**Kick-off: quadcopter for spreading and spraying**

Contractors who sow and feed flooded rice fields want to work without walking or driving on them. We will build a battery-powered quadcopter that spreads seed and granules. The same aircraft also sprays when our existing liquid tank replaces the granule container. Plan for 400 a year.

**Work**
- Carry 10 kg of seed or granules, 0.7 kg per litre or denser.
- Meter at least 7 kg a minute and shut off by radio.
- Spray at least 4 litres a minute through four nozzles. The tank has an 8 mm hose.
- Fly 10 minutes, starting full and landing empty, with a fifth of the charge left.
- Full thrust at least 1.6 times take-off weight.
- Keep height over the crop, warn of obstacles ahead, give the pilot a camera view, and show by lights which way it points.

**Size and mass**
- 18 kg with battery, without load.
- No more than 2.5 m across the blade tips when open.
- For the pickup: within 1,300 x 850 x 950 mm, packed by one person without tools.
- Filled from above, no higher than 800 mm.

**Must accept**
- Our customers' battery: 44.4 V, 16 Ah, 90 x 154 x 220 mm, 4.5 kg, lifted out upward.

**Conditions**
- Stands loaded on a 15 degree bank.
- Takes 3 g on landing and on farm tracks.
- Drizzle, dust, fertiliser and a daily rinse; 0 to 40 °C.
- Everything that touches seed comes off without tools for washing.

We have the workshop usual for a small aircraft builder: machining, welding, electronics assembly and final assembly. Regular suppliers do plastics and rubber, castings, sheet metal, extrusions, composites, circuit boards, springs and coating.

**Design reasoning**

**Loads to design for**

The goal of 18 kg plus 10 kg gives 28 kg. My piece-by-piece estimate is higher: 20.5 kg plus 0.7 kg of wire. I therefore size for 31.2 kg, or 306 N, which is 76.5 N per rotor in the hover. The structure takes 140 N of lift at each rotor. A 3 g landing puts 31.2 x 9.81 x 3 / 4 = 230 N on each foot.

**Decisions**

1. **30 inch rotors on a 1,500 mm diagonal.**
   - Each motor gives 5 N m at 4,300 rpm for 140 N. Torque follows thrust, so the loaded hover needs 5 x 76.5 / 140 = 2.73 N m at about 3,180 rpm. The motor is rated at 2.8 N m.
   - That is 909 W per shaft, or 4.0 kW for four at 90% drive efficiency. Empty, it falls to 2.3 kW. With electronics the mean is 3.2 kW, so 0.17 h uses 544 of the pack's 710 Wh.
   - 24 inch rotors have 64% of the disc area and need 1.25 times the power. They would use about 680 Wh and leave only 4%.
   - 34 inch rotors with the same tip gap would span about 2,508 mm open, just over the limit. They would also need about 2.73 x 34 / 30 = 3.1 N m each in the hover, and so still heavier motors.
   - Neighbouring tips clear each other by 1,061 - 762 = 299 mm.

2. **Arms that cross when folded.**
   - The two pivots on one side are 404 mm apart, and each rotor sits 440 mm beyond its hinge. Folded level, each pod would hit the other arm.
   - Arms at two heights would avoid this, but would put the rotors at two levels.
   - Instead I roll each hinge axis 25 degrees and fold through 132 degrees. The front arms go back and up, the rear arms forward and down. Each pod ends about 157 mm above or below the level of the open arms. A jaw on the beam holds each arm.

3. **A screwed sleeve locks each arm.**
   - Lift puts 140 x 0.398 = 55.7 N m on the joint. A side latch pulls at one point only, so loads from other directions lever the joint open.
   - A union sleeve with an M45 x 2 thread pulls all round. If the joint bears on one edge, the sleeve's pull is about 55.7 / 0.020 = 2.8 kN, or 6 MPa over the 450 mm² of wall behind its thread.
   - Hand tightening can't preload it that far, so the joint may gape slightly in flight. The gap and the wear it causes must be worked out before release. Only friction in the thread and an O-ring's drag keep the sleeve from unscrewing, so it also needs a catch worked by hand. That need is missed: the catch must hold at whatever angle the sleeve comes tight, and stay clear of the folding arm. Its form has still to be worked out.
   - The 8 mm pivot stands 27 mm beside the arm's axis, which leaves the middle free for cables.

4. **Two side beams round an open bay.**
   - Slung under a plate frame, a container this tall would lift the rotors by some 250 mm and be hard to fill from above. In the bay it passes through the frame.
   - The beams are 25 x 50 x 2 mm 6061 box, joined by two 15 x 50 x 1.5 mm cross webs.
   - Each web carries about 140 x 0.388 = 54 N m. At its screw holes that makes about 38 MPa.
   - The 45 x 2.5 mm arm stubs see 74 N m at the beam, or 22 MPa.

5. **Hopper ahead of the centre, battery behind.**
   - The hopper's centre is 32 mm forward and the battery's 112 mm aft. If the empty aircraft balances at its centre, ten kilograms of seed moves the balance by about 10 x 32 / 31.2 = 10 mm.
   - The hopper's trunk and upper box alone hold over 16 litres; 10 kg at 0.7 kg per litre needs 14.3.

6. **A turning gate above a spinning disc.**
   - The gate has two 32 degree windows. A servo turns it through 60 degrees by a 2:1 gear.
   - I estimate 8 to 10 kg a minute. Throwing 10 kg a minute off a 200 mm disc at 1,200 rpm takes 0.167 x 125.7 x 0.1² = 0.21 N m. The disc motor gives 0.22 N m, and 0.26 N m at its peak.
   - A worm motor turns the stirrer through a 1:1 belt with 0.9 N m. The gate drive gives 1 N m. Drag in damp seed is unknown for both; it must be measured and the drives sized to it.

7. **Leaning leg loops.**
   - The 22 x 1.2 mm tubes stand 482 mm apart at the ground. At the bend between foot and strut, 80 mm from the pad's middle, 230 N gives up to 18 N m, or about 48 MPa. One foot taking all four shares would see about 190 MPa.

8. **Power and signals.**
   - The loaded hover draws about 90 A, full thrust about 240 A for seconds. The plug is rated 180 A, and 300 A for a minute.
   - A board in the tail feeds the four arms. Fused feeds run inside the left beam to the avionics board in the nose, and the throttle cable runs inside the right beam.
   - Clear 6 mm spray hoses run outside the arms in clips.

**How 400 a year shapes the pieces**

- Beams, stubs, webs and braces: sawn 6061; all but the braces are drilled in jigs. The beam ends lean 3 degrees to match the moulded notches.
- Trays, cradle, arm clips, sleeves, tees, nozzle holders, spreader shells and disc: moulded PA6-GF30, with drafted walls and rounded inside corners.
- Covers: orange ASA. Lid: PA6, whose latches flex.
- Hopper: rotationally moulded HDPE. It suits a large hollow body at this volume and resists fertiliser. The mouth is routed out afterwards.
- Pod clamps: 6063 extrusion, one section each. Pod housings: milled 6061, which also carries heat away.
- Hinge forks: 6061. Tube ends: 7075. Both are sawn from keyhole extrusions, turned and milled.
- Flat plates, gate and stirrer: laser-cut.
- Gaskets and wipers: die-cut.
- Bought: carbon tubes, motors, speed controllers, blades, pumps, nozzles, radars, camera, radio, flight controller, servo, bearings, belt and fasteners.

**Building it up, and taking it apart**

1. Weld and coat the frame. Fit grommets and guides, bond in the forks, then fit the arm clips.
2. Join the legs with their braces and hang the radars.
3. Fit out both trays and lay them on the leg plates. Lower the frame onto them, and bolt through beam, tray and plate.
4. Build each arm with its sleeve, pod and nozzle, and pin it into its fork.
5. Connect cables and hoses. Fit cradle, gaskets and covers.
6. Drop in the hopper and turn its two knob screws. Hang the spreader on two wing screws.
7. Fit propellers, lid and battery. Plug in the battery last.

For washing, the spreader's lead is unplugged and freed from its hook-and-loop strap on the front brace. The spreader then comes off, and the hopper lifts out. Pulling the battery plug isolates the aircraft.

**Check against the brief**

- Payload 10 kg and its volume: met, over 16 litres.
- Mass 18 kg: missed; about 21.2 kg with wire, and the stronger motors will add to it. Thinner walls can't cure this, as beams, webs and stubs weigh only about 1.2 kg together; would you accept the excess?
- Metering 7 kg a minute: 8 to 10 estimated; to be tested with each grain, as is shutting off by radio.
- Spraying 4 litres a minute: met by pump rating, 2 x 2.5; flow at the nozzles to be tested. The 8 mm tank hose is fitted and parked on the front brace; the tank's fit in the bay is to be tested.
- Ten minutes with a fifth left: 23% by calculation with the present motors. Power grows with mass to the 1.5, so about 0.8 kg more would use up the margin; to be tested with the stronger motors.
- Thrust 1.6: 560 / 306 = 1.83 on a fresh pack. At 44.4 V the motors' no-load speed is only 4,440 rpm, so full thrust on a part-used pack is to be tested. Even 1.6 takes about 4,020 rpm, which leaves 4.2 V for losses in pack and windings; the stronger motors need more speed per volt.
- Height, obstacles, camera and lights: fitted; to be tested in flight.
- Width open: met, 2,262 mm.
- Folded: met by geometry, about 1,155 x 735 x 820 mm with the blades turned along the arms. No tools. One person can turn the sleeves, but lifting 21.2 kg aboard, or 16.7 kg without the battery, is to be tried.
- Filling height: met, 710 mm to the top of the lid.
- Battery: 90 x 154 mm fits the cradle's 91 x 155 mm, and it lifts straight out. The rim drawn on its head passes the hopper by only 2 mm, so a full hopper's bulge must be worked out, and rim, catches and plug checked on a customer's pack.
- 15 degree bank: met. With the centre of mass no higher than 480 mm, it tips at about 26 degrees.
- 3 g: on four feet the legs' 48 MPa is a fifth of 6061-T6's 240 MPa yield; landings and road shocks to be tested. Only rubber bumpers keep the folded arms in their jaws; their grip at 3 g has to be worked out.
- Weather, rinsing and 0 to 40 °C: to be tested. The rotor motors are open to water, so the stronger ones need sealed bearings and coated windings and magnets.
- Removal without tools: met for lid, hopper and whole spreader. All their screws turn by hand. The gate and its felt wipers sit behind six case screws, so they must rinse clean in place, or the case needs hand fasteners. A hook-and-loop strap holds the spreader's lead, as a cable tie would have to be cut.

Losing one rotor loses the aircraft. The flight controller therefore keeps it inside a mapped area, no more than 3 m above the field and no faster than 5 m/s, and stops the other three rotors within 0.3 s. Empty and at full thrust, these can add 3 x 140 / 21.2 x 0.3 = 5.9 m/s by then, and the aircraft is down within 1.5 s of the failure. It travels at most 10.9 x 1.5 = 16 m, so the area ends 20 m from pilot and bystanders; some edges may stay unsown. The stop is to be tested.

Hover torque has only 3% in hand. The rotor motors need a higher continuous rating, to be set by a heat test at 40 °C, and will weigh more. Until then that need is missed. A taller motor would also bring the front blades nearer the hopper when folded, so their clearance must be worked out with it.

The disc motor is marginal too: at 10 kg a minute it has only 5% in hand, before friction and air drag. It must be stronger, or the gate must open less; 7 kg a minute takes 0.15 N m.

The model that follows has neither the stronger motors nor the sleeve's catch. I won't release it without both, and without the mapped area set in the controller.

design.py (build123d, millimetres) builds the pieces and their assembly, and ends with product, the parts list, where each made piece names the folder of its shop programs. Its other words: bodies: what moves as one, the first standing still; joins: how the copies of a body hold; joints: a tree, each at 0 in the pose drawn; stops: copies that meet at the end of a range; couples: gears, screws, belts and cables; order: each copy with the way it comes from, and how far; show: about six seconds of the product at work; bends: pressed aside as the other moves; limbs: a latch, tab or flap that bends as part of its piece; carries: the load of its use; yearly: how many are made in a year; spec: the ratings, loads, sizes and flows of such a product; drives: what moves each axis; tools: tool points with their payload; balances: it walks, flies, swims or balances; harnesses: wires and cables with their ends, holds and runs, cut to length. Part 1 of 4:

FILE: design.py
"""Four-rotor agricultural drone with cross-folding arms, drop-in hopper and disc spreader. +x is forward, +y left."""

from functools import cache
from math import acos, atan, atan2, copysign, cos, degrees, hypot, pi, radians, sin, sqrt, tan

from build123d import *


DRAFT, SHUT_OFF = 1, 3  # of moulded walls, and of edges along which the mould's halves shut on each other
CLEAR = {3: 3.4, 4: 4.5, 5: 5.5, 6: 6.6}  # clearance holes, ISO 273 medium
PILOT = {2.9: 2.4, 3.5: 2.8}  # pilot holes for tapping screws
INSERT_D, INSERT_L = 4, 5  # M3 heat-set insert
RIVET_HOLE, RIVET_SINK_D = {3.2: 3.3, 4: 4.1}, {3.2: 6.6, 4: 8.4}  # blind rivets and their countersunk heads
RIVET_NUT_D = {4: 6, 5: 7}

# Side frames
ARM_Z = 467
BEAM_L, BEAM_W, BEAM_H, BEAM_WALL, BEAM_R = 472, 25, 50, 2, 3
BODY_Y = 155
BEAM_Y = BODY_Y - BEAM_W / 2
FLOOR_Z, RIM_Z = ARM_Z - BEAM_H / 2, ARM_Z + BEAM_H / 2
CABLE_SLOT_X, CABLE_SLOT = 157, (42, 28)
WEB, WEB_WALL, WEB_R, WEB_L, WEB_REACH, HOLD_DOWN_Y = (15, BEAM_H), 1.5, 2, 2 * (BODY_Y - BEAM_W), 84.5, 104  # ahead of and behind the hopper's middle
FRAME_SCREW_X, ACCESS_D = (175, 225), 11
GUIDE_X, GUIDE_L, GUIDE_PITCH = 32, 44, 24
EYE_X, EYE_DROP, EYE_REACH = (110, -35), 8, 10
STUB_D, STUB_WALL, STUB_END = 45, 2.5, 298
STUB_START = BODY_Y * sqrt(2)
LOCATING_R = (279, 291)

# Trays and covers; a plan is the left half, (x, y, corner radius)
TRAY_WALL, COVER_WALL, GASKET_T = 3, 2, 1
RIB_ROOT_R, WELL_FLOOR_R = 0.75, 0.8  # a screw well keeps a flat for the head and its play
NOSE_COVER_HOLE = 3.8  # takes up the unlike shrinkage of cover and tray
BELLY_Z, PILLAR_Z, COVER_Z = FLOOR_Z - TRAY_WALL, RIM_Z - 8, RIM_Z + GASKET_T
NOSE_PLAN = [(130, BODY_Y, 10), (245, BODY_Y, 10), (338, 76, 10)]
TAIL_PLAN = [(-316, BODY_Y, 47), (-65, BODY_Y, 10)]
CHIN_X, CHIN_SLOPE = 254, 0.45
NOSE_FACETS = [((130, 0, COVER_Z), (-1, 0, 0.04)), ((0, BODY_Y, COVER_Z), (0, 1, 0.1)),  # (a point, the way it faces)
               ((245, BODY_Y, COVER_Z), (79, 93, 24)), ((338, 0, COVER_Z), (1, 0, 0.2)),
               ((0, 152, 519), (0, 0.42, 1)), ((334, 0, 507), (0.5, 0, 1)), ((0, 0, 560), (0, 0, 1))]
HUMP_Z, HUMP_DIMPLES, DIMPLE_Z = 586, [(214, -46), (214, 46)], 568
HUMP_FACETS = [((150, 0, 560), (-1, 0, 0.3)), ((0, 54, 560), (0, 1, 0.6)), ((264, 0, 555), (1, 0, 1)), ((0, 0, HUMP_Z), (0, 0, 1))]
TAIL_X, TAIL_TOP, TAIL_SLOPE = -321, 532, 0.1
TAIL_FACETS = [((TAIL_X, 0, 454), (-1, 0, 0.04)), ((0, 160, 454), (0, 1, 0.04)),
               ((-165, 0, COVER_Z), (1, 0, 0.04)), ((TAIL_X, 0, TAIL_TOP), (-TAIL_SLOPE, 0, 1))]
SKIRT_LINE = [(-400, 454), (-306, 454, 20), (-268, 441, 20), (-228, 452, 20), (-197, 495.5, 10), (-100, 495.5)]  # (x, z)
NOSE_PILLARS = [(150, 78), (150, -78), (306, 72), (306, -72)]
TAIL_PILLARS = [(-294, 62), (-294, -62), (-184, 62), (-184, -62)]
CRADLE_PILLARS = [(-84, 108), (-84, -108), (-120, 108), (-120, -108)]
LEAD_CLIP = (10, 11, 6)  # bore, reach and drop of the arm leads' P-clips
DRAIN_D, NOSE_DRAINS, TAIL_DRAINS = 3, [(x, y) for x in (140, 174, 228) for y in (-116, 116)], [(x, y) for x in (-302, -216, -175) for y in (-96, 96)]
DECK_GASKET, TAIL_GASKET_T, TAIL_GASKET_LIP = (9, 296), 5, 2.8  # the skirt squeezes a quarter of the tail gasket's width
BEZEL_W, BEZEL_Z, BEZEL_DEPTH, BEZEL_GAP, BEZEL_TAPE = 80, (434, 515), 8, 2, (5, 3)
BEZEL_SCREWS = [(-30, 456), (30, 456)]  # (y, z)
WINDOW, WINDOW_Z, WINDOW_T = (32, 36), 481, 2
LAMP_NOTCH = (12, 470)  # half width and floor of the tail lamp's cable way
STATUS_LAMP = (-270, -106)

# Battery
BATTERY_X, BATTERY, BATTERY_Z = -112, (90, 154, 220), 325.5
CRADLE_WALL, CRADLE_DRAFT = 2.5, 0.7
CRADLE_DECK_X = (-172, -62)
CRADLE_WINDOWS_Y, CRADLE_WINDOW, CRADLE_SIDE_WINDOW, CRADLE_WINDOW_Z = (-38, 38), (44, 58), (50, 58), 368
BATTERY_SOCKET = (-142, 52)
MAIN_GLAND_X, MAIN_GLAND_D = -202, 25

# Hopper: rows of z, rear x, front x, half width, corner radius
HOPPER_WALL = 2.5
HOPPER_ROWS = [(185, -47, 79, 63, 60), (207, -43, 95, 121, 34), (280, -43, 107, 122.5, 30), (RIM_Z, -43, 107, 122.5, 30),
               (522, -63, 127, 155, 35), (645, -63, 127, 155, 35), (676, -44, 108, 119, 36), (689, -44, 108, 119, 36),
               (694, -47, 111, 122, 39), (702, -47, 111, 122, 39)]
HOPPER_X, HOPPER_TOP, MOUTH = 32, HOPPER_ROWS[-1][0], (134, 220, 27)
HOPPER_SEAT = (186, 236, 10)  # its two ledges stand on the cross webs
OUTLET_X, NECK_D, NECK_Z, NECK_PLAY = 16, 120, 127.5, 0.5
COLLAR_SCREW_Z, COLLAR_SCREW_ANGLES, COLLAR_RIB_R, HOPPER_NUT_HEAD = 143, (0, 180), 65.2, (10, 1)
LID, LID_Z, LID_WALL = (166, 252, 43), (690, 707), 2
BEAD_X = HOPPER_ROWS[-1][2] - HOPPER_X
LATCH_X, LATCH_W, LATCH_T, LATCH_Z, LATCH_HOOK_W, HOOK_Z = BEAD_X + 0.8, 30, 2.2, (679, 709.5), 16, 689.4
HOOK_X, HOOK_UNDERCUT, LATCH_FLARE, LATCH_SWING = BEAD_X - 2, 10, (3, 5), 8.5
LID_GASKET_W, LID_GASKET_T = 3, 4  # soft EPDM sponge, 20 kPa at a quarter squeezed: 45 N shuts the lid

# Landing gear: the leg's corners (x, z) in a plane that leans out by LEG_LEAN
LEG_D, LEG_WALL, LEG_BEND, LEG_LEAN = 22, 1.2, 48, 14
PAD_D, PAD_L, PAD_X, FOOT_Y = 36, 76, 237, 241
FOOT_Z = PAD_D / 2
LEG_PLATE, LEG_PLATE_T = (66, 34), 6.35
LEG_CORNERS = [(200, BELLY_Z - LEG_PLATE_T), (334, FOOT_Z), (176, FOOT_Z), (122, 125)]
LEG_SHORT, SOCKET_D, SOCKET_WALL, SOCKET_L, SOCKET_BOLT = 8, 26, 1.8, 48, 38  # along the leg from its plate
BRACE_D, BRACE_WALL, BRACE_Z = 12, 1, 268
TEE_D, TEE_L, TEE_BEVEL, TEE_SOCKET_D, TEE_SEAT, TEE_REACH, TEE_BOSS = 28, 26, 0.7, 17, 17, 42, 15

# Arms: heading, roll of the hinge, spin; front right, front left, rear left, rear right
ARMS = [(-45, 155, 1), (45, 25, -1), (135, 205, 1), (225, -25, -1)]
HINGE_R, ROTOR_R, PIVOT_Y, FOLD = 310, 750, 27, 132
TUBE_D, TUBE_BORE, TUBE_R = 35, 32, (355, 800)
FORK_X, FORK_D, FORK_BORE, NOSE_BORE, NOSE_BORE_X = (-50, 42), 46, 35, 38, -2  # along the arm from the pivot
SLOT_HALF, SLOT_ROOT, SLOT_R, SLOT_FLARE, LUG_HALF, LUG_TOP = 10.2, -9, 4.2, 1.6, 14.9, 35.5
PIVOT_D, PIVOT_L = 8, 30  # shoulder screw ISO 7379
LOCK_D, LOCK_PITCH, LOCK_TURNS, FORK_THREAD = 45, 2, 11, (22, FORK_X[1])  # M45 x 2
END_CONE, END_BORE, END_SEAT_D, END_RIVET_X = [(18.7, 84), (21.2, 76)], 25, TUBE_D + 0.2, 58  # the cone's ends are (radius, x)
LOCK_RING, LOCK_RING_X, LOCK_GROOVE_W = (39.5, 2), 72, 2.65  # O-ring
TONGUE_Y, TONGUE_HALF, TONGUE_FILLET, FLANK_FILLET, KNUCKLE_R, KNUCKLE_HOLE = 13, SLOT_HALF - 0.25, 4.8, 1.5, 7.3, PIVOT_D + 0.3
SLEEVE_X, SLEEVE_D, SLEEVE_THREAD, SLEEVE_RIBS = (22, 90), 52, (24, 46), 16
RING_LEAD_IN = 18  # degrees, ISO 3601-2
HOSE_CLIP_R, HOSE_CLIP_W, HOSE_D, HOSE_DROP = (478, 630), 6, 6, 30  # the outer clip stands beside the jaw that takes the folded arm
HOSE_CLIP_ROLL = (24, -24, 74, -74)  # the outer clips hold the hoses clear of the jaws
CLIP_X, CLIP_T, CLIP_RIB, CLIP_FOOT_T, CLIP_SCREWS = 80, 16, 3, 4.2, [(-16, -16), (16, -16)]
JAW_R, JAW_BUMPER, BUMPER_OUT = 19.8, (8, 2.2), 7

# Motor pod, about the rotor's axis on the tube's
CLAMP_L, CLAMP_WALL, POD_W, KEEL_Z, KEEL_L, EAR_Z = 84, 2, 56, -26, 64, -7
POD_PIN, POD_DRAINS = (4, 10), [(-71, -20), (-71, 20)]
CLAMP_SCREWS = [(x, y) for x in (-22, 22) for y in (-23.5, 23.5)]
SADDLE_Z, POD_FLOOR_T = TUBE_D / 2 + CLAMP_WALL, 1.21
POD_Z, POD_X, POD_WALL, POD_ROOF = SADDLE_Z + POD_FLOOR_T, (-78, 42), 2, 3
HOOD_X, HOOD_Z, POD_TAP, POD_WAIST = -52, 50, 10, 38
LEAD_SLOT_X, LEAD_SLOT = -16, (32, 15)
MOTOR_Z, MOTOR_D, MOTOR_H, MOTOR_PCD, PROP_PCD = 43, 93, 39, 40, 23  # bolt circles
STATOR_D, STATOR_H, STATOR_SLOTS, MAGNETS = 81, 20, 36, 42
ESC_X, ESC_W, ESC_H = (-42, 36), 35, 15
HUB_Z, HUB_W, HUB_T, HUB_BLOCK, HUB_PLATE_T = 85, 30, 6, 16, 3.04
BLADE_PIVOT, BLADE_ROOT_R, BLADE_T, BLADE_WASHER_T, BLADE_BOLT_D = 31, 14, 9, 0.5, 8
BLADE_SPRING = (20, 8.2, 0.6, 0.9)  # outside, bore, thickness, fitted height; 1.3 free, so 365 N and 290 N mm of friction
BOLT_HEAD, BOLT_HEAD_SUNK, BOLT_THREAD_L = (13, 2.5), 1, 10  # across the flats and height
HUB_H = HUB_T + BLADE_SPRING[-1] + BLADE_T + 2 * BLADE_WASHER_T
BOLT_SHOULDER_Z = HUB_H + HUB_PLATE_T
BLADE_PITCH, BLADE_HEADING, BLADE_SWING = 280, -45, 93.6
BLADE_ROWS = [(66, 26, 8.4), (85, 40, 8), (110, 60, 7.5), (140, 68, 7), (190, 63, 6), (250, 53, 4.6),
              (310, 41, 3.4), (360, 29, 2.4), (381, 14, 1.4)]  # radius, chord, thickness
LENS_R, LENS_D, LENS_L, LENS_SEAT, BOARD_T, LAMP_BOARD_D = 792.5, 39, 21, 7.5, 1.6, 34.6
HOLDER_D, HOLDER_W, HOLDER_DROP, HOLDER_BASE, HOLDER_BASE_W, HOLDER_SCREWS = 22, 14, 17, (52, 2.5), 15.4, [(-20, 0), (20, 0)]
NOZZLE_DROOP, NOZZLE_SPRING = 5, (8, 4.2, 0.4, 0.45)
ROD_D, ROD_L, ROD_NOSE_R, ROD_TONGUE, ROD_HOLE, ROD_BORE = 12, 62, 5.5, (14, 6), 4.1, (9, 42)
HOLDER_HEAD_HOLE = 7.3  # passes the head of the pivot's screw, ISO 4762 M4
NOZZLE_X, NOZZLE_INLET_X, NOZZLE_VALVE_X, NOZZLE_CAP_X = 48, 68, 111, 134
NOZZLE_PIN_X, NOZZLE_PIN_D, NOZZLE_PIN_L, NOZZLE_PIN_WALL = 55.5, 3, 24, 0.6  # spring pin ISO 8752 across collar and rod

# Avionics and spray parts
BOARD_Z = FLOOR_Z + 8
POWER_BOARD, POWER_BOARD_X = (76, 124), -240
HUB_BOARD, HUB_BOARD_X = (72, 130), 177
BOARD_INSET = 5
TERMINALS, TERMINAL_W, TERMINAL_H, TERMINAL_PIN_D = [(-18, 18), (-18, -18)], 16, 10, 1.6
TERMINAL_PINS = [(2.54 * i, 2.54 * j) for i in range(-2, 3) for j in range(-2, 3)]
ARM_SOCKETS = [(-16, -52), (-16, 52), (12, 52), (12, -52)]
ARM_SIGNAL_SOCKETS = [(-16, -39), (-16, 39), (12, 39), (12, -39)]
LAMP_SOCKETS = [(-32, -30), (-32, 30)]
POWER_SOCKETS = {  # reference, kind, place, turn, nets
    "feed": ("J11", "XT30", (27, 28), 0, "GND VPAY"), "avionics": ("J12", "JST XA", (8, 27), 0, "VAUX GND +12V LAMP"),
    "rotors": ("J15", "JST GH", (25, -29), 0, "PWM1 PWM2 GND PWM3 PWM4 GND CAN1H CAN1L"), "battery": ("J16", "JST GH", (31, 0), 90, "CAN1H CAN1L")}
HUB_SOCKETS = {
    "feed": ("J1", "XT30", (-18, 53), 0, POWER_SOCKETS["feed"][-1]), "avionics": ("J2", "JST XA", (-1, 55), 0, POWER_SOCKETS["avionics"][-1]),
    "controller": ("J3", "JST GH", (10, 0), 90, "VFC GND CAN2H CAN2L PUMP1 PUMP2 FLOW BLINK VSENSE NAV_TX NAV_RX RC_TX RC_RX"),
    "left pump": ("J4", "JST XH", (28, 37), 90, "VPUMP1 GND PUMP1"), "right pump": ("J5", "JST XH", (28, -37), 90, "VPUMP2 GND PUMP2"),
    "flow meter": ("J6", "JST GH", (28, -24), 90, "+12V GND FLOW"),
    "front radar": ("J7", "JST GH", (28, 12), 90, "+12V GND CAN2H CAN2L"), "height radar": ("J8", "JST GH", (28, -12), 90, "+12V GND CAN2H CAN2L"),
    "payload": ("J9", "JST XH", (14, -56), 0, "VSPREAD GND CAN2H CAN2L"),
    "receiver": ("J10", "JST GH", (10, 22), 90, "+5V GND NAV_TX NAV_RX - -"),  # six ways, so no 12 V socket takes its plug
    "radio": ("J11", "JST GH", (17, 55), 0, "VFC GND RC_TX RC_RX VIDEO"), "camera": ("J12", "JST GH", (28, 0), 90, "+12V GND VIDEO")}
CONTROLLER_SOCKETS = {"hub": (0, 13), "rotors": (-23, 8)}  # JST GH: y and pins
DECK_X, DECK, DECK_T, BUFFER_Z, BUFFER_H = 256, (72, 120), 1.52, 466, 15
BUFFERS = [(DECK_X + x, y) for x in (-28, 28) for y in (-52, 52)]
CONTROLLER, CONTROLLER_LUGS = (50, 76, 22), [(x, y) for x in (-30, 30) for y in (-26, 26)]
GNSS_X, GNSS_LUGS, GNSS_Z = 196, [(-31, 0), (31, 0)], HUMP_Z - 13
RADIO, RADIO_H, RADIO_SOCKET_Y, SOCKET_Z = (196, 98), 16, -16, 9
CAMERA_X, CAMERA_SCREWS, CAMERA_SEAT_Z = 306, [(0, -11), (0, 11)], 470
PUMP_X, PUMP_Y, PUMP_Z, PUMP_D = 188, 42, 407, 50
PUMP_FEET = [(x, y) for x in (-30, 6) for y in (-17, 17)]
METER_X, PARKING_Y, PARKING_Z = 218, -108, 12
STRAP_Y, STRAP_W, STRAP_REACH = -91, 10, 10  # on the front brace, for the spreader's lead
ANTENNAS = [(243, 110), (243, -110)]
PAYLOAD_SOCKET = (238, -86)
FLOOR_GROMMETS = [(243, -33), (243, -11), (243, 11), (243, 33)]
FLOOR_GROMMET = (12, 8, 14.6)  # hole, bore, flange
RADAR_T, RADAR_BEND_R, RADAR_W, RADAR_X, RADAR_Z = 1.9, 2, 72, (222, 274), 226
RADAR_POSTS, RADAR_POST_H = [(229, -20), (229, 20), (260, 0)], 18
RADAR_FACE_SCREWS, RADAR_CLIP_Y, P_CLIP_REACH = [(-22, 248), (22, 248)], (-29, 29), 14

# Spreader, about its upright axis
CASE_X, CASE_Y, CASE_R, CASE_Z, CASE_WALL = (-110, 94), 160, 30, (92, 120), 2.5
DECK_Z, COLLAR_Z = NECK_Z - CASE_WALL, 168
BOX_X, BOX_Y, BOX_Z = (-76, 57), (83, 143), 180
CASE_PILLARS, CASE_SEAT_Z, CASE_SCREW_HOLE = [(x, y) for x in (-86, 71) for y in (-134, 0, 134)], 114, 4.5
PORT_R, PORT_ANGLE, GATE_SWING = (36, 54), 32, 60  # 8 to 10 kg a minute, which the disc throws at 1200 rpm with 0.2 N m
WIPER_W, WIPER_T, GATE_STOP_R, GATE_STOP_D, GATE_OVERRUN = 3, 4, 65, 6, 2
GATE_R, GATE_T, GATE_Z, MODULE, GATE_TEETH, PINION_TEETH, BACKLASH = 60, 1.52, CASE_Z[1], 2, 72, 36, 0.2
SERVO_Y, PINION_T, PINION_Z = MODULE * (GATE_TEETH + PINION_TEETH) / 2, 6, 117.7
SERVO_Z, SERVO_POST_H = 135.6, 30
SERVO_EARS = [(x, y) for x in (-34.85, 14.65) for y in (-5, 5)]  # standard servo, 49.5 x 10
BELT_PITCH, BELT_TEETH, BELT_W, PULLEY_TEETH, PULLEY_L, PULLEY_Z = 3, 100, 9, 24, 20.2, 118.5  # HTD 3M
BELT_SPAN = (BELT_TEETH - PULLEY_TEETH) * BELT_PITCH / 2
WORM_X, WORM_Z, WORM_PLATE_T = 32, 121, 1.9
WORM_Y = -sqrt(BELT_SPAN**2 - WORM_X**2)
WORM_SCREWS = [(x, y) for x in (-35, 13) for y in (-15, 15)]
WORM_PLATE_SCREWS = [(-22, -76), (52, -76), (15, -150)]
BEARING_Z, BEARING_SEAT_D, BOSS_D, BOSS_TOP = (123, 138), 15.92, 22, 148
SHAFT_D, SHAFT_Z, SHAFT_FLAT, STIRRER_Z = 8, (99, 157.5), 3, 156
STIRRER_R, STIRRER_W, STIRRER_T, STIRRER_DROP, STIRRER_BEND_R = 43, 16, 1.9, 23, 2
DISC_D, DISC_Z, DISC_VANES, DISC_WALL = 200, 78, 6, 2.5
DISC_MOTOR_H, DISC_MOTOR_PCD, DISC_PCD, DISC_LEAD = 27, 25, 12, (0, 20.5)
SPREADER_BOARD, SPREADER_BOARD_AT = (124, 56), (-11, 112, 101)
SPREADER_SOCKETS = {  # reference, kind, place, side entry, nets
    "lead": ("J1", "JST XH", (-44, -18), True, HUB_SOCKETS["payload"][-1]), "stirrer": ("J2", "JST XH", (-25, -18), True, "M1 M2"),
    "disc": ("J3", "JST XH", (3, -18), True, "U V W"), "servo": ("J4", "JST XH", (-42, 19), False, "GND +6V SERVO"),
    "pilot": ("J5", "JST GH", (-42, 5), False, "PILOT GND")}
GLAND_AT, PILOT_LAMP = (-30, -129), (121, 168)


# ---------------------------------------------------------------- sketches and features

CUT = Mode.SUBTRACT


def outline(*corners):
    """A flat face through corners (u, v) or (u, v, radius)."""
    face = Face(Wire.make_polygon([c[:2] for c in corners]))
    for u, v, radius in (c for c in corners if len(c) > 2 and c[2] > 0):
        face = face.fillet_2d(radius, [face.vertices().sort_by_distance((u, v, 0))[0]])
    return face if face.normal_at().Z > 0 else -face


def both_sides(half):
    """Corners of the +v half, followed by their mirror images."""
    return [*half, *[(u, -v, *rest) for u, v, *rest in reversed(half)]]


def rectangle(us, vs, radius=0):
    return outline((us[0], vs[0], radius), (us[1], vs[0], radius), (us[1], vs[1], radius), (us[0], vs[1], radius))


def centred(width, height, radius=0, at=(0, 0)):
    return rectangle((at[0] - width / 2, at[0] + width / 2), (at[1] - height / 2, at[1] + height / 2), radius)


def circle(d, at=(0, 0)):
    return Pos(*at) * Face(Wire.make_circle(d / 2))


def slot(length, width, at=(0, 0)):
    with BuildSketch() as sketch:
        SlotOverall(length, width)
    return Pos(*at) * sketch.face()


def polar(radius, angle):
    return radius * cos(radians(angle)), radius * sin(radians(angle))


def bolt_circle(d, count=4, start=45):
    return [polar(d / 2, start + 360 * k / count) for k in range(count)]


def hexagon(across):
    return outline(*bolt_circle(across / cos(radians(30)), 6, 0))


def shifted(spots, u, v=0):
    return [(a + u, b + v) for a, b in spots]


def grown(face, by):
    return Face(face.outer_wire().offset_2d(by)) if by else face


def prism(face, start, end, draft=0, on=Plane.XY):
    """The face drawn from start to end along the plane's normal, narrowing by the draft on its way."""
    way = on.z_dir * (end - start)
    face = on.offset(start) * face
    face = face if face.normal_at().dot(way) > 0 else -face
    solid = Solid.extrude(face, way)
    if draft:
        sides = [f for f in solid.faces() if abs(f.normal_at().dot(on.z_dir)) < 0.5]
        solid = solid.draft(sides, Plane(on.offset(start).origin, z_dir=way), draft)
    return solid


def peg(spot, d, start, end, draft=0, on=Plane.XY):
    """A round of diameter d at start that narrows by the draft toward end."""
    base = Plane(on.from_local_coords((*spot, start)), x_dir=on.x_dir, z_dir=on.z_dir * (end - start))
    length = abs(end - start)
    return Solid.make_cone(d / 2, d / 2 - length * tan(radians(draft)), length, base) if draft else Solid.make_cylinder(d / 2, length, base)


def well(spot, d, floor, mouth, draft, radius):
    """A peg that widens by the draft from its rounded floor."""
    solid = peg(spot, d, floor, mouth, -draft)
    return solid.fillet(radius, at_level(solid.edges(), floor))


def pad(face, start, end, draft=0, on=Plane.XY, mode=Mode.ADD):
    add(prism(face, start, end, draft, on), mode=mode)


def pocket(face, start, end, draft=0, on=Plane.XY):
    pad(face, start, end, draft, on, CUT)


def bosses(spots, d, start, end, draft=0, on=Plane.XY, mode=Mode.ADD):
    add([peg(spot, d, start, end, draft, on) for spot in spots], mode=mode)


def holes(spots, d, start, end, draft=0, on=Plane.XY):
    bosses(spots, d, start, end, draft, on, CUT)


def turned(*profile, about=Axis.Z, mode=Mode.ADD):
    """Revolves corners (radius, place along the axis[, fillet]) about Z or X."""
    section = Plane.XZ * outline(*profile) if about == Axis.Z else outline(*[(x, r, *rest) for r, x, *rest in profile])
    revolve(section, about, mode=mode)


def normals(solid):
    """Each edge between two faces, with their normals."""
    sides = {}
    for face in solid.faces():
        for edge in face.edges():
            sides.setdefault(edge, []).append(face.normal_at(edge @ 0.5))
    return [(edge, *ways) for edge, ways in sides.items() if len(ways) == 2]


def creases(solid):
    """The edges at which two faces meet at an angle."""
    return [edge for edge, a, b in normals(solid) if a.dot(b) < 0.9995]


def inside_corners(solid):
    return [edge for edge, a, b in normals(solid) if a.get_angle(b) > 20 and solid.is_inside(edge @ 0.5 + (a - b).normalized() * 0.05)]


def at_level(edges, *levels):
    return [edge for edge in edges for z in levels if all(abs((edge @ k).Z - z) < 0.01 for k in (0, 0.3, 0.6))]


def faceted(facets, inset, floor):
    """The solid above the floor behind all facets and their mirror images, each moved in by inset."""
    solid = Solid.make_box(1000, 600, 400, Plane((-500, -300, floor)))
    for (x, y, z), (i, j, k) in facets:
        for side in (1, -1) if j else (1,):
            out = Vector(i, side * j, k).normalized()
            solid = solid.split(Plane(Vector(x, side * y, z) - out * inset, z_dir=out), Keep.BOTTOM)
    return solid


def crowned(solid, floor, corner, crown):
    """Rounds the edges that rise from the floor by corner(edge), then the rim of the roof by crown."""
    rising = [(corner(e), e.center()) for e in solid.edges() if e.bounding_box().min.Z < floor + 1 < e.center().Z]
    for radius, middle in rising:
        solid = solid.fillet(radius, [solid.edges().sort_by_distance(middle)[0]])
    return solid.fillet(crown, [e for e in creases(solid) if e.center().Z > floor + 1])


def facing(at, way, across=None):
    """The place of a piece whose z points that way."""
    return Plane(at, x_dir=across, z_dir=way).location


def point(place, *at):
    return [round(v, 3) for v in (place * Pos(*at)).position]


def heading(place, *way):
    return [round(v, 5) for v in ((place * Pos(*way)).position - place.position).normalized()]


AXIS = [(0, 0)]
FLIP = Rot(180, 0, 0)
ALONG_X = Rot(0, 90, 0)
SIDEWAYS = Plane.XZ  # sketches in (x, z), drawn toward -y

# ---------------------------------------------------------------- places

SIDES = [Rot(0, 0, turn) for turn in (0, 180)]
ARM_AT = [Pos(0, 0, ARM_Z) * Rot(0, 0, turn) for turn, _, _ in ARMS]
HINGE_AT = [arm * Pos(HINGE_R, 0, 0) * Rot(roll, 0, 0) for arm, (_, roll, _) in zip(ARM_AT, ARMS)]
POD_AT = [arm * Pos(ROTOR_R, 0, 0) for arm in ARM_AT]
ROTOR_AT = [pod * Rot(0, 0, BLADE_HEADING - turn) for pod, (turn, _, _) in zip(POD_AT, ARMS)]
BLADE_AT = [[rotor * side * Pos(BLADE_PIVOT, 0, HUB_Z + HUB_T) for side in SIDES] for rotor in ROTOR_AT]
HOLDER_AT = [pod * Pos(0, 0, KEEL_Z - HOLDER_DROP) * Rot(0, 0, 180) for pod in POD_AT]
NOZZLE_AT = [holder * Rot(0, NOZZLE_DROOP, 0) for holder in HOLDER_AT]
LENS_AT = [*[arm * Pos(LENS_R, 0, 0) * ALONG_X for arm in ARM_AT], Pos(*STATUS_LAMP, BELLY_Z) * Rot(0, 0, 90) * FLIP]
TAIL_LAMP_AT = facing((TAIL_PLAN[0][0], 0, RIM_Z), (-1, 0, 0), (0, 0, -1)) * Rot(0, DRAFT, 0) * Pos(RIM_Z - WINDOW_Z, 0, 0)
BEZEL_HOLES = [(WINDOW_Z - z, y) for y, z in BEZEL_SCREWS]
LAMP_BOARD_AT = [*[lens * Pos(0, 0, LENS_SEAT) for lens in LENS_AT], TAIL_LAMP_AT]
# The front arms fold back and up into the rear clips, the rear arms forward and down into the front ones.
CLIP_AT = [Pos(-up * CLIP_X, left * BODY_Y, ARM_Z) * Rot(0, 0, 90 - 90 * left) * Rot(0, 90 - 90 * up, 0)
           for up, left in ((1, -1), (1, 1), (-1, 1), (-1, -1))]
FOLDED = HINGE_AT[1] * Pos(0, PIVOT_Y, 0) * Rot(0, 0, FOLD) * Pos(0, -PIVOT_Y, 0)
JAW = Axis(FOLDED.position, heading(FOLDED, 1, 0, 0)).intersect(Plane.YZ.offset(-CLIP_X)) - CLIP_AT[1].position
FOLD_AXIS = Vector(heading(FOLDED, 0, 0, 1))
JAW_MOUTH = FOLD_AXIS.cross(Vector(1, 0, 0)).normalized()


def on_leg(x, z):
    return Vector(x, FOOT_Y - (z - FOOT_Z) * tan(radians(LEG_LEAN)), z)


def strut(end):
    """Top and downward direction of the left leg's front (1) or rear (-1) strut."""
    top, foot = (on_leg(end * x, z) for x, z in LEG_CORNERS[:2])
    return top, (foot - top).normalized()


def socket_place(end):
    top, down = strut(end)
    return facing(top, down, Vector(0, 0, 1) - down * down.Z)


def tee_place(end):
    """x runs in along the brace, z along the cross bolt."""
    top, down = strut(end)
    return facing(top + down * ((BRACE_Z - top.Z) / down.Z), Vector(0, -1, 0).cross(-down), (0, -1, 0))


SOCKET_AT = [side * socket_place(end) for side in SIDES for end in (1, -1)]
TEE_AT = [side * tee_place(end) for side in SIDES for end in (1, -1)]
LEG_PLATE_Y = strut(1)[0].Y
LEG_PLATE_HOLES = [(x - LEG_CORNERS[0][0], BEAM_Y - LEG_PLATE_Y) for x in FRAME_SCREW_X]
SOCKET_MITRE, TEE_ANGLE = degrees(acos(-strut(1)[1].Z)), degrees(acos(strut(1)[1].Y))
BRACE_X, BRACE_L = TEE_AT[0].position.X, round(2 * (TEE_AT[0].position.Y - TEE_SEAT) - 1)
TEE_RING = Plane((0, 0, 0), x_dir=(*polar(1, TEE_ANGLE + 90), 0), z_dir=(*polar(1, TEE_ANGLE), 0))
RADAR_TOP = BRACE_Z - BRACE_D / 2 - 1
TAIL_ROOF = Plane((MAIN_GLAND_X, 0, TAIL_TOP + TAIL_SLOPE * (MAIN_GLAND_X - TAIL_X)), x_dir=(0, 1, 0), z_dir=(-TAIL_SLOPE, 0, 1))
LEAD_CLIP_AT = [Pos(x, y, z) * Rot(0, 0, turn) for x, y, z, turn in ((-207, -121, 453, 0), (-207, 121, 453, 180), (-197, 85, 470, 0), (-197, -85, 470, 180))]
TRUNK_CLIP_AT = [Pos(x, y, 466) * Rot(0, 0, turn) for x, y, turn in ((-190, 122, 180), (-190, -122, 0), (163, 103, -63), (163, -103, -117))]
WEB_AT = [Pos(HOPPER_X, 0, ARM_Z) * side * Pos(WEB_REACH, 0, 0) for side in SIDES]
HOLD_DOWNS = [point(web, 0, -HOLD_DOWN_Y, 0)[:2] for web in WEB_AT]
SPREADER = Pos(OUTLET_X, 0, 0)
SERVO_AT = Pos(0, SERVO_Y, SERVO_Z) * Rot(0, 180, 0)
SERVO_POSTS = [point(SERVO_AT, x, y, 0)[:2] for x, y in SERVO_EARS]
WORM_AT = Pos(WORM_X, WORM_Y, WORM_Z) * FLIP
BELT_TURN = Rot(0, 0, degrees(atan2(WORM_Y, WORM_X)))
COLLAR_D = NECK_D + 2 * CASE_WALL + 2.4  # at the deck


def board_holes(size):
    return [(x * (size[0] / 2 - BOARD_INSET), y * (size[1] / 2 - BOARD_INSET)) for x in (-1, 1) for y in (-1, 1)]


POWER_BOARD_SCREWS = shifted(board_holes(POWER_BOARD), POWER_BOARD_X)
HUB_BOARD_SCREWS = shifted(board_holes(HUB_BOARD), HUB_BOARD_X)
SPREADER_BOARD_SCREWS = shifted(board_holes(SPREADER_BOARD), *SPREADER_BOARD_AT[:2])
PUMP_SCREWS = [spot for y in (PUMP_Y, -PUMP_Y) for spot in shifted(PUMP_FEET, PUMP_X, y)]
FRAME_SCREWS = [(end * x, 0) for end in (1, -1) for x in FRAME_SCREW_X]
BEAM_CLIP_HOLES = [(-up * CLIP_X + x, up * z) for up in (1, -1) for x, z in CLIP_SCREWS]
GUIDE_RIVETS = [(GUIDE_X + end * GUIDE_PITCH / 2, 0) for end in (-1, 1)]


# ---------------------------------------------------------------- frame

def side_beam(left):
    """Its ends lean as the edges of the trays' notches do."""
    with BuildPart() as beam:
        pad(centred(BEAM_W, BEAM_H, BEAM_R), -BEAM_L, BEAM_L, on=Plane.YZ)
        pad(centred(BEAM_L, 2 * BEAM_W), -BEAM_H / 2, BEAM_H, -SHUT_OFF, mode=Mode.INTERSECT)
        pocket(centred(BEAM_W - 2 * BEAM_WALL, BEAM_H - 2 * BEAM_WALL, BEAM_R - BEAM_WALL), -BEAM_L, BEAM_L, on=Plane.YZ)
        for x in (-CABLE_SLOT_X, CABLE_SLOT_X):
            pocket(slot(*CABLE_SLOT, (x, 0)), -BEAM_W, BEAM_W, on=SIDEWAYS)
        holes(FRAME_SCREWS, ACCESS_D, 0, BEAM_H)
        holes(FRAME_SCREWS, CLEAR[5], 0, -BEAM_H)
        holes([(x, -left * EYE_REACH / 2) for x in EYE_X], RIVET_HOLE[3.2], 0, -BEAM_H)
        holes(BEAM_CLIP_HOLES, RIVET_NUT_D[4], 0, -left * BEAM_W, on=SIDEWAYS)
        holes(GUIDE_RIVETS, RIVET_HOLE[4], 0, left * BEAM_W, on=SIDEWAYS)
    return beam.part


def make_left_beam():
    return side_beam(1)


def make_right_beam():
    return side_beam(-1)


def make_cross_web():
    """A box as deep as the beams, so that its flanges run into theirs. It carries the arms' lift across the body, and the hopper."""
    with BuildPart() as web:
        pad(centred(*WEB, WEB_R), -WEB_L / 2, WEB_L / 2, on=SIDEWAYS)
        pocket(grown(centred(*WEB, WEB_R), -WEB_WALL), -WEB_L, WEB_L, on=SIDEWAYS)
        holes([(0, -HOLD_DOWN_Y)], ACCESS_D, 0, BEAM_H)  # takes the head of the hopper's nut
        holes([(0, -HOLD_DOWN_Y)], CLEAR[6], 0, -BEAM_H)
    return web.part


def arm_stub(left):
    """Along x from the beam's face; its long side and its screws lie toward the fold."""
    roll = ARMS[left > 0][1]
    with BuildPart() as stub:
        bosses(AXIS, STUB_D, -STUB_D, STUB_END - STUB_START, on=Plane.YZ)
        holes(AXIS, STUB_D - 2 * STUB_WALL, -STUB_D, STUB_END, on=Plane.YZ)
        split(bisect_by=Plane((0, 0, 0), z_dir=(1, left, 0)))
        holes([(r - STUB_START, 0) for r in LOCATING_R], 3.2, 0, STUB_D, on=Plane.XY.rotated((roll - 90, 0, 0)))
    return stub.part


def make_left_stub():
    return arm_stub(1)


def make_right_stub():
    return arm_stub(-1)


def guide_section():
    """(y, z) from the beam's inner face; the bevel leads the hopper in."""
    return [(0, -16), (-6, -16), (-6, 14), (-1, 22), (0, 22)]


def make_hopper_guide():
    thick = -guide_section()[1][0]
    with BuildPart() as guide:
        pad(outline(*guide_section()), -GUIDE_L / 2, GUIDE_L / 2, on=Plane.YZ)
        holes(shifted(GUIDE_RIVETS, -GUIDE_X), RIVET_HOLE[4], 0, thick, on=SIDEWAYS)
        holes(shifted(GUIDE_RIVETS, -GUIDE_X), RIVET_SINK_D[4], thick, thick - 3, 45, on=SIDEWAYS)  # 90 degrees; the head beds in
    return guide.part


def clip_foot_holes():
    """For the screws, with seats for the heads of the rivet nuts."""
    return [peg(spot, d, -depth, 0, -DRAFT, SIDEWAYS) for spot in CLIP_SCREWS for d, depth in ((CLEAR[4], CLIP_FOOT_T + 0.2), (7.4, 0.5))]


def make_arm_clip():
    """A trussed horn; its jaw flares both ways by the slope of the folded arm."""
    horn = outline((-0.5, -24), (10, -24, 4), (50, 24, 30), (129, 87, 2), (114, 148, 2), (74, 137, 14), (17, 26, 20), (-0.5, 22))
    mouth = Pos(JAW.Y, JAW.Z) * Rot(0, 0, degrees(atan2(JAW_MOUTH.Z, JAW_MOUTH.Y))) * slot(80, 2 * JAW_R, (40 - TUBE_D / 2 - 0.15, 0))
    truss = [(0, -8), (22, -8), (14, 25), (54, 30), (42, 70), (90, 60), (62, 110), (88, 108)]
    flare = 90 - degrees(acos(FOLD_AXIS.X))
    with BuildSketch() as bays:
        add(grown(horn, -CLIP_RIB))
        add(grown(mouth, CLIP_RIB + 1.3), mode=CUT)
        for a, b in zip(truss, truss[1:]):
            SlotCenterPoint((Vector(a) + Vector(b)) / 2, b, CLIP_RIB - 0.6, mode=CUT)
    with BuildPart() as clip:
        for way in (1, -1):
            pad(horn, 0, way * CLIP_T / 2, DRAFT, Plane.YZ)
        for way in (1, -1):
            pocket(mouth, 0, way * CLIP_T, -flare, Plane.YZ)
            for bay in bays.faces():
                pocket(grown(grown(bay, -1.2), 1.2), way * CLIP_T / 2, way * CLIP_RIB / 2, DRAFT, Plane.YZ)
        for way in (1, -1):
            pad(rectangle((-1, CLIP_FOOT_T + 0.13), (-24.2, -8)), 0, way * 23, 0.6, Plane.YZ)
        split(bisect_by=SIDEWAYS, keep=Keep.BOTTOM)
        add(clip_foot_holes(), mode=CUT)
    return clip.part


# ---------------------------------------------------------------- trays and covers

def pillar_rooms(spots, inset, d=8, top=PILLAR_Z - TRAY_WALL):
    """The hollows, open below, of the pillars that carry a cover or deck."""
    return [well(spot, d + 2 * inset, top + inset, BELLY_Z - 20, 1.5, TRAY_WALL / 2) for spot in spots]


def tub(plan, inset):
    return prism(grown(outline(*both_sides(plan)), -inset), RIM_Z, BELLY_Z + inset, DRAFT)


def nose_tub(inset):
    chin = Vector(-CHIN_SLOPE, 0, 1).normalized()
    solid = tub(NOSE_PLAN, inset).split(Plane(Vector(CHIN_X, 0, BELLY_Z) + chin * inset, z_dir=chin))
    solid = solid.fillet(5 - inset, [e for e in creases(solid) if e.center().Z < RIM_Z - 1])
    return solid.cut(*pillar_rooms(NOSE_PILLARS, inset), *pillar_rooms(BUFFERS[:2], inset, 7, BUFFER_Z - 12))


def tail_tub(inset):
    solid = tub(TAIL_PLAN, inset)
    solid = solid.fillet(5 - inset, solid.edges().group_by(Axis.Z)[0])
    return solid.cut(*pillar_rooms(TAIL_PILLARS + CRADLE_PILLARS, inset))


def beam_notches():
    """Where the beams lie on the trays' floors and are their side walls."""
    room = rectangle((-BEAM_L / 2 - 0.3, BEAM_L / 2 + 0.3), (BODY_Y - BEAM_W - 0.2, BODY_Y + 60))
    return [side * prism(room, FLOOR_Z, RIM_Z + 5, -SHUT_OFF) for side in SIDES]


def lamp_notch():
    half, floor = LAMP_NOTCH
    return prism(centred(100, 2 * half, at=(TAIL_X - 40, 0)), floor, RIM_Z + 5, -SHUT_OFF)


def insert_bosses(spots, foot, top, d=9):
    bosses(spots, d, top, foot, -DRAFT)
    holes(spots, INSERT_D, top, top + (INSERT_L + 2.5) * (1 if foot > top else -1))


def clip_posts(places):
    for x, y, z in (place.position for place in places):
        bosses([(x, y)], 5.8, z, FLOOR_Z - 1, -0.6)
        holes([(x, y)], PILOT[2.9], z, z - 9, 0.6)


def floor_ribs(ribs, height):
    for xs, ys in ribs:
        pad(rectangle(xs, ys), FLOOR_Z - 1, FLOOR_Z + height, DRAFT)


def tray_screw_holes(end):
    holes([(end * x, y) for x in FRAME_SCREW_X for y in (BEAM_Y, -BEAM_Y)], CLEAR[5], BELLY_Z, FLOOR_Z)


def battery_way():
    """Through the tail tray's floor and front wall."""
    half = BATTERY[1] / 2 + 5
    return prism(rectangle((BATTERY_X - BATTERY[0] / 2 - 5, 0), (-half, half), 8), BELLY_Z, RIM_Z + 5, -SHUT_OFF)


def make_nose_tray():
    with BuildPart() as tray:
        add(nose_tub(0))
        add(nose_tub(TRAY_WALL), mode=CUT)
        fillet(inside_corners(tray.solid()), TRAY_WALL / 2)
        floor_ribs([((x - 1, x + 1), (-129, 129)) for x in (168, 218)], 5)
        add(beam_notches(), mode=CUT)
        insert_bosses(NOSE_PILLARS, PILLAR_Z - 1, COVER_Z)
        insert_bosses(HUB_BOARD_SCREWS, FLOOR_Z - 1, BOARD_Z)
        insert_bosses(BUFFERS[:2], BUFFER_Z - 10, BUFFER_Z)
        on_chin = [*[peg(spot, 9, BUFFER_Z, BELLY_Z, -DRAFT) for spot in BUFFERS[2:]],
                   *[peg(spot, 8, CAMERA_SEAT_Z, BELLY_Z, -DRAFT) for spot in shifted(CAMERA_SCREWS, CAMERA_X)]]
        add([boss & nose_tub(TRAY_WALL / 2) for boss in on_chin])
        fillet(at_level(inside_corners(tray.solid()), FLOOR_Z, PILLAR_Z), RIB_ROOT_R)
        clip_posts(TRUNK_CLIP_AT[2:])
        holes(BUFFERS[2:], INSERT_D, BUFFER_Z, BUFFER_Z - 9)
        tray_screw_holes(1)
        holes(NOSE_DRAINS, DRAIN_D, BELLY_Z, FLOOR_Z)
        holes([*PUMP_SCREWS], CLEAR[4], BELLY_Z, FLOOR_Z)
        holes(FLOOR_GROMMETS, FLOOR_GROMMET[0], BELLY_Z, FLOOR_Z)
        holes(ANTENNAS, 6.6, BELLY_Z, FLOOR_Z)  # SMA bulkhead
        holes([PAYLOAD_SOCKET], 16.2, BELLY_Z, FLOOR_Z)  # M12 panel socket, M16 thread
        holes(shifted(CAMERA_SCREWS, CAMERA_X), CLEAR[3], BELLY_Z, RIM_Z)
        holes([(CAMERA_X, 0)], 9, BELLY_Z, RIM_Z)
    return tray.part


def make_tail_tray(drilled=True):
    with BuildPart() as tray:
        add(tail_tub(0))
        add(tail_tub(TRAY_WALL), mode=CUT)
        fillet(inside_corners(tray.solid()), TRAY_WALL / 2)
        floor_ribs([((x - 1.2, x + 1.2), (-129, 129)) for x in (-168, -197)], 10)
        add([*beam_notches(), lamp_notch(), battery_way()], mode=CUT)
        clip_posts(LEAD_CLIP_AT + TRUNK_CLIP_AT[:2])
        insert_bosses(TAIL_PILLARS, PILLAR_Z - 1, COVER_Z)
        insert_bosses(CRADLE_PILLARS, PILLAR_Z - 1, RIM_Z)
        insert_bosses(POWER_BOARD_SCREWS, FLOOR_Z - 1, BOARD_Z)
        bosses([STATUS_LAMP], TUBE_D, BELLY_Z, BELLY_Z - LENS_SEAT, DRAFT)
        fillet(at_level(inside_corners(tray.solid()), FLOOR_Z, PILLAR_Z), RIB_ROOT_R)
        holes([STATUS_LAMP], 30, BELLY_Z - LENS_SEAT, FLOOR_Z, DRAFT)
        tray_screw_holes(-1)
        holes(TAIL_DRAINS, DRAIN_D, BELLY_Z, FLOOR_Z)
        if drilled:
            holes(BEZEL_HOLES, CLEAR[3], 1, -TRAY_WALL - 1, on=Plane(TAIL_LAMP_AT))
    return tray.part


def screw_wells(spots, inset):
    return [well(spot, 8 + 2 * inset, COVER_Z + COVER_WALL - inset, HUMP_Z, DRAFT, WELL_FLOOR_R + inset / 2) for spot in spots]


@cache
def nose_skin(inset):
    wedge = faceted(NOSE_FACETS, inset, 400)
    wedge = wedge.fillet(10 - inset, [e for e in wedge.edges() if e.center().Z > 401])
    hump = crowned(faceted(HUMP_FACETS, inset, 525), 525, lambda edge: 20 - inset, 8 - inset)
    dimples = [peg(spot, 10 + 2 * inset, DIMPLE_Z - inset, HUMP_Z + 1, -3) for spot in HUMP_DIMPLES]
    return wedge.fuse(hump).split(Plane.XY.offset(COVER_Z - inset)).cut(*screw_wells(NOSE_PILLARS, inset), *dimples)


def make_nose_cover():
    with BuildPart() as cover:
        add(nose_skin(0))
        add(nose_skin(COVER_WALL), mode=CUT)
        holes(NOSE_PILLARS, NOSE_COVER_HOLE, COVER_Z, COVER_Z + COVER_WALL)
        lugs = shifted(GNSS_LUGS, GNSS_X)
        add([peg(spot, 6, GNSS_Z, HUMP_Z, -DRAFT) & nose_skin(COVER_WALL / 2) for spot in lugs])
        fillet(inside_corners(cover.solid()), COVER_WALL / 2)
        holes(lugs, PILOT[2.9], GNSS_Z, GNSS_Z + 9)
    return cover.part


def tail_skin(inset):
    solid = crowned(faceted(TAIL_FACETS, inset, 400 - inset), 400 - inset, lambda edge: (50 if edge.center().X < -250 else 14) - inset, 10 - inset)
    return solid.cut(*screw_wells(TAIL_PILLARS, inset))


def under_skirt():
    """What lies below the tail cover's edge."""
    return prism(outline(*SKIRT_LINE, (-100, 380), (-400, 380)), -250, 250, on=SIDEWAYS).cut(*screw_wells(TAIL_PILLARS, COVER_WALL + 0.5))


def bezel_notch():
    half, top, radius = BEZEL_W / 2 + BEZEL_GAP - 0.3, BEZEL_Z[1] + BEZEL_GAP, 10 + BEZEL_GAP
    return prism(outline((-half - 1.1, 400), (half + 1.1, 400), (half, top, radius), (-half, top, radius)), -400, TAIL_X + 8, on=Plane.YZ)


def make_tail_cover():
    with BuildPart() as cover:
        add(tail_skin(0))
        add(tail_skin(COVER_WALL), mode=CUT)
        add(under_skirt(), mode=CUT)
        add(bezel_notch(), mode=CUT)
        fillet(inside_corners(cover.solid()), COVER_WALL / 2)
        holes(TAIL_PILLARS, CLEAR[3], COVER_Z, COVER_Z + COVER_WALL)
        holes([(MAIN_GLAND_X, 0)], MAIN_GLAND_D + 0.5, TAIL_TOP, TAIL_TOP + 20)
    return cover.part


def flat_ring(face, width, thickness):
    with BuildPart() as ring:
        pad(face, 0, thickness)
        pocket(grown(face, -width), 0, thickness)
    return ring.part


def make_nose_gasket():
    return flat_ring(outline(*both_sides(NOSE_PLAN)), 6, 1.5 * GASKET_T)

def make_tail_gasket():
    """Lies on the tray's rim, and the cover's skirt presses on its edge."""
    with BuildPart() as gasket:
        add(flat_ring(grown(outline(*both_sides(TAIL_PLAN)), TAIL_GASKET_LIP), TAIL_GASKET_LIP + TRAY_WALL, TAIL_GASKET_T))
        split(bisect_by=Plane.YZ.offset(CRADLE_DECK_X[0]), keep=Keep.BOTTOM)
        split(bisect_by=SIDEWAYS.offset(-BEZEL_W / 2 - BEZEL_TAPE[1]), keep=Keep.BOTTOM)
    return gasket.part


def make_deck_gasket():
    """Lies on the cradle's deck, under the tail cover's front edge."""
    with BuildPart() as gasket:
        pad(centred(*DECK_GASKET), 0, 1.5 * GASKET_T)
    return gasket.part


def bezel_skin(inset):
    """z points aft from the tray's wall, x down from the window's middle."""
    face = rectangle((WINDOW_Z - BEZEL_Z[1] + inset, WINDOW_Z - BEZEL_Z[0] - inset), (inset - BEZEL_W / 2, BEZEL_W / 2 - inset), 10 - inset)
    solid = prism(face, 0, BEZEL_DEPTH - inset, 3)
    return solid.fillet(3 - inset, solid.edges().group_by(Axis.Z)[-1])


def make_tail_bezel():
    with BuildPart() as bezel:
        add(bezel_skin(0))
        add(bezel_skin(COVER_WALL), mode=CUT)
        bosses(BEZEL_HOLES, 7.5, 0, BEZEL_DEPTH - 1, -DRAFT)
        holes(BEZEL_HOLES, CLEAR[3], BEZEL_DEPTH, 0, -0.7)
        pocket(centred(WINDOW[1], WINDOW[0], 4), BEZEL_DEPTH, BEZEL_DEPTH - COVER_WALL)
    return bezel.part


def make_bezel_seal():
    """Foam tape round the bezel; the edge of the tail cover's notch beds in it."""
    (width, thick), face = BEZEL_TAPE, bezel_skin(0).faces().sort_by(Axis.Z)[0]
    with BuildPart() as seal:
        pad(grown(face, thick), 0, width, 3)
        pocket(face, 0, width, 3)
        split(bisect_by=Plane.YZ.offset(WINDOW_Z - SKIRT_LINE[0][1]), keep=Keep.BOTTOM)
    return seal.part


def make_tail_window():
    with BuildPart() as window:
        pad(centred(WINDOW[1] - 0.2, WINDOW[0] - 0.2, 3.9), 0, WINDOW_T)
    return window.part


def cradle_cup(wall):
    cup = prism(centred(BATTERY[0] + 1 + 2 * wall, BATTERY[1] + 1 + 2 * wall, 4 + wall), BATTERY_Z - wall, RIM_Z + CRADLE_WALL, -CRADLE_DRAFT)
    return cup.fillet(CRADLE_WALL / 2 + wall, cup.edges().group_by(Axis.Z)[0])


def cradle_windows(turn):
    """The windows of the side that faces turn degrees round from +x."""
    broad = turn % 180 == 0
    reach = BATTERY[not broad] / 2
    faces = [centred(*CRADLE_WINDOW, 5, (y, CRADLE_WINDOW_Z)) for y in CRADLE_WINDOWS_Y] if broad else [centred(*CRADLE_SIDE_WINDOW, 5, (0, CRADLE_WINDOW_Z))]
    return [Rot(0, 0, turn) * prism(face, reach, reach + 15, -3, Plane.YZ) for face in faces]


def make_battery_cradle():
    deck = rectangle([x - BATTERY_X for x in CRADLE_DECK_X], (1 - BODY_Y, BODY_Y - 1), 6)
    with BuildPart() as cradle:
        add(cradle_cup(CRADLE_WALL))
        pad(grown(deck, 5), RIM_Z + CRADLE_WALL, RIM_Z)
        fillet(inside_corners(cradle.solid()), CRADLE_WALL / 2)
        pad(deck, RIM_Z + CRADLE_WALL, RIM_Z - CRADLE_WALL, 3, mode=Mode.INTERSECT)  # the fillet runs out at the deck's front edge
        add(cradle_cup(CRADLE_WALL))
        add(cradle_cup(0), mode=CUT)
        for turn in (90, 180, 270):
            add(cradle_windows(turn), mode=CUT)
        holes(shifted(CRADLE_PILLARS, -BATTERY_X), CLEAR[3], RIM_Z, RIM_Z + CRADLE_WALL)
    return cradle.part


# ---------------------------------------------------------------- hopper

def eased(rows, setback=7):
    """Rows with each crease replaced by a short curve."""
    out = [rows[0]]
    for before, row, after in zip(rows, rows[1:], rows[2:]):
        ends = []
        for other in (before, after):
            share = min(0.3, (2 if row == HOPPER_ROWS[3] else setback) / hypot(other[0] - row[0], other[3] - row[3]))
            ends.append([a + share * (b - a) for a, b in zip(row, other)])
        out += [ends[0], [(a + 2 * b + c) / 4 for a, b, c in zip(ends[0], row, ends[1])], ends[1]]
    return [*out, rows[-1]]


def on_hook(x):
    """(x, z) on the undercut face by which the lid's hook hangs in the hopper's catch."""
    return x, HOOK_Z - (x - HOOK_X) * tan(radians(HOOK_UNDERCUT))


@cache
def hopper_skin(inset, neck_z=NECK_Z):
    rows, sections = eased(HOPPER_ROWS), []
    for k, (z, rear, front, half, radius) in enumerate(rows):
        below, above = rows[max(k - 1, 0)], rows[min(k + 1, len(rows) - 1)]
        flares = [atan2(way * (above[i] - below[i]), above[0] - below[0]) for i, way in ((1, -1), (2, 1), (3, 1))]
        lift = inset * sin(flares[2]) * (z < HOPPER_ROWS[6][0] + 5) - inset * (z == HOPPER_TOP)
        back, ahead, aside = [min(inset, (inset - lift * sin(flare)) / cos(flare)) for flare in flares]
        face = rectangle((rear + back, front - ahead), (aside - half, half - aside), radius - max(back, ahead, aside))
        sections.append(Pos(0, 0, z + lift) * face.outer_wire())
    skin = Solid.make_loft(sections, ruled=True).fuse(peg((OUTLET_X, 0), NECK_D - 2 * inset, neck_z - inset, HOPPER_ROWS[0][0] + 2 * inset + 1))
    seat = prism(grown(centred(*HOPPER_SEAT, (HOPPER_X, 0)), -inset), RIM_Z + inset, HOPPER_ROWS[4][0] + 10)
    skin = skin.fuse(seat.fillet(3 - inset, seat.edges().group_by(Axis.Z)[0]))
    catch = prism(outline(on_hook(HOOK_X - 2), on_hook(BEAD_X - 0.15), (BEAD_X - 0.15, HOOK_Z + 5), (HOOK_X - 2, HOOK_Z + 5)),
                  -LATCH_HOOK_W / 2 - 4, LATCH_HOOK_W / 2 + 4, on=SIDEWAYS)
    return skin if inset else skin.fuse(*[Pos(HOPPER_X, 0, 0) * side * catch for side in SIDES])


def collar_planes(radius):
    """Where the wing screws that hold the spreader on the hopper's neck pass that radius."""
    return [Plane((*polar(radius, angle), COLLAR_SCREW_Z), x_dir=(0, 1, 0), z_dir=(*polar(1, angle), 0)) for angle in COLLAR_SCREW_ANGLES]


def make_hopper():
    with BuildPart() as hopper:
        add(hopper_skin(0))
        add(hopper_skin(HOPPER_WALL), mode=CUT)
        pocket(centred(*MOUTH, (HOPPER_X, 0)), HOPPER_TOP, HOPPER_TOP - 2 * HOPPER_WALL)
        holes(HOLD_DOWNS, RIVET_NUT_D[5], RIM_Z, RIM_Z + HOPPER_WALL)
        for plane in collar_planes(NECK_D / 2):
            holes(AXIS, RIVET_NUT_D[5], 1, -2 * HOPPER_WALL, on=Plane(SPREADER * plane.location))
    return hopper.part


def lid_skin(inset):
    solid = prism(grown(centred(*LID), -inset), LID_Z[0], LID_Z[1] - inset, 2)
    return solid.fillet(5 - inset, solid.edges().group_by(Axis.Z)[-1])


def latch_window():
    """The way from above to the hook's upper face; its side on the latch leans least."""
    way = prism(rectangle((HOOK_X - 0.3, LATCH_X + 1), (-LATCH_HOOK_W / 2 - 0.5, LATCH_HOOK_W / 2 + 0.5)), HOOK_Z - 1, LATCH_Z[1] + 1, -SHUT_OFF)
    way = way.split(Plane((LATCH_X + 0.3, 0, HOOK_Z - 1), z_dir=(-1, 0, tan(radians(DRAFT)))))
    return way.split(Plane((HOOK_X, 0, HOOK_Z)).rotated((0, HOOK_UNDERCUT, 0)))


def latch_notch():
    return prism(rectangle((BEAD_X - 3.5, LID[0]), (-LATCH_W / 2 - 2.5, LATCH_W / 2 + 2.5)), LID_Z[0], LID_Z[1], SHUT_OFF)


def latch_line(out):
    """(x, z) down the latch to its flared tip, so far out from its inner face."""
    (flare, rise), x = LATCH_FLARE, LATCH_X + out
    return [(x, LID_Z[1]), (x + 0.25, LATCH_Z[0] + rise), (x + flare, LATCH_Z[0])]


def latch_width():
    """What lies between the latches' drafted edges."""
    return prism(centred(2 * LID[0], LATCH_W), LID_Z[1], LATCH_Z[0], SHUT_OFF)


def make_lid():
    half = LATCH_W / 2
    with BuildPart() as latch:
        pad(outline(*latch_line(0), *latch_line(LATCH_T)[::-1]), -half, half, on=SIDEWAYS)
        add(latch_width(), mode=Mode.INTERSECT)
        pad(rectangle((BEAD_X - 10, LATCH_X + LATCH_T), (-half, half)), LID_Z[1], LATCH_Z[1], 3)
        hook = outline(on_hook(LATCH_X + 1), on_hook(HOOK_X), (HOOK_X + 0.1, HOOK_Z - 1), latch_line(0)[1], latch_line(1)[1])
        pad(hook, -LATCH_HOOK_W / 2, LATCH_HOOK_W / 2, on=SIDEWAYS)
    with BuildPart() as lid:
        add(lid_skin(0))
        add(lid_skin(LID_WALL), mode=CUT)
        for side in SIDES:
            add(side * latch_notch(), mode=CUT)
            add(side * latch.part)
            add(side * latch_window(), mode=CUT)
    return lid.part


def make_lid_gasket():
    return flat_ring(grown(centred(*MOUTH), 7), LID_GASKET_W, LID_GASKET_T)


# ---------------------------------------------------------------- landing gear

def leg_corners():
    """The left leg's centre line from its front end to its rear end."""
    half = [[strut(end)[0] + strut(end)[1] * LEG_SHORT, *[on_leg(end * x, z) for x, z in LEG_CORNERS[1:]]] for end in (1, -1)]
    return half[0] + half[1][::-1]


def leg_bolt_planes():
    return [Plane(place) for end in (1, -1) for place in (socket_place(end) * Pos(0, 0, SOCKET_BOLT) * ALONG_X, tee_place(end))]


def make_leg():
    with BuildPart() as leg:
        with BuildLine() as path:
            FilletPolyline(*leg_corners(), radius=LEG_BEND)
        with BuildSketch(Plane(leg_corners()[0], z_dir=strut(1)[1])):
            Circle(LEG_D / 2)
            Circle(LEG_D / 2 - LEG_WALL, mode=CUT)
        sweep(path=path.wire())
        for plane in leg_bolt_planes():
            holes(AXIS, 4.2, -LEG_D, LEG_D, on=plane)
    return leg.part


def plain_tube(d, wall, length):
    with BuildPart() as tube:
        with BuildSketch():
            Circle(d / 2)
            Circle(d / 2 - wall, mode=CUT)
        extrude(amount=length)
    return tube.part
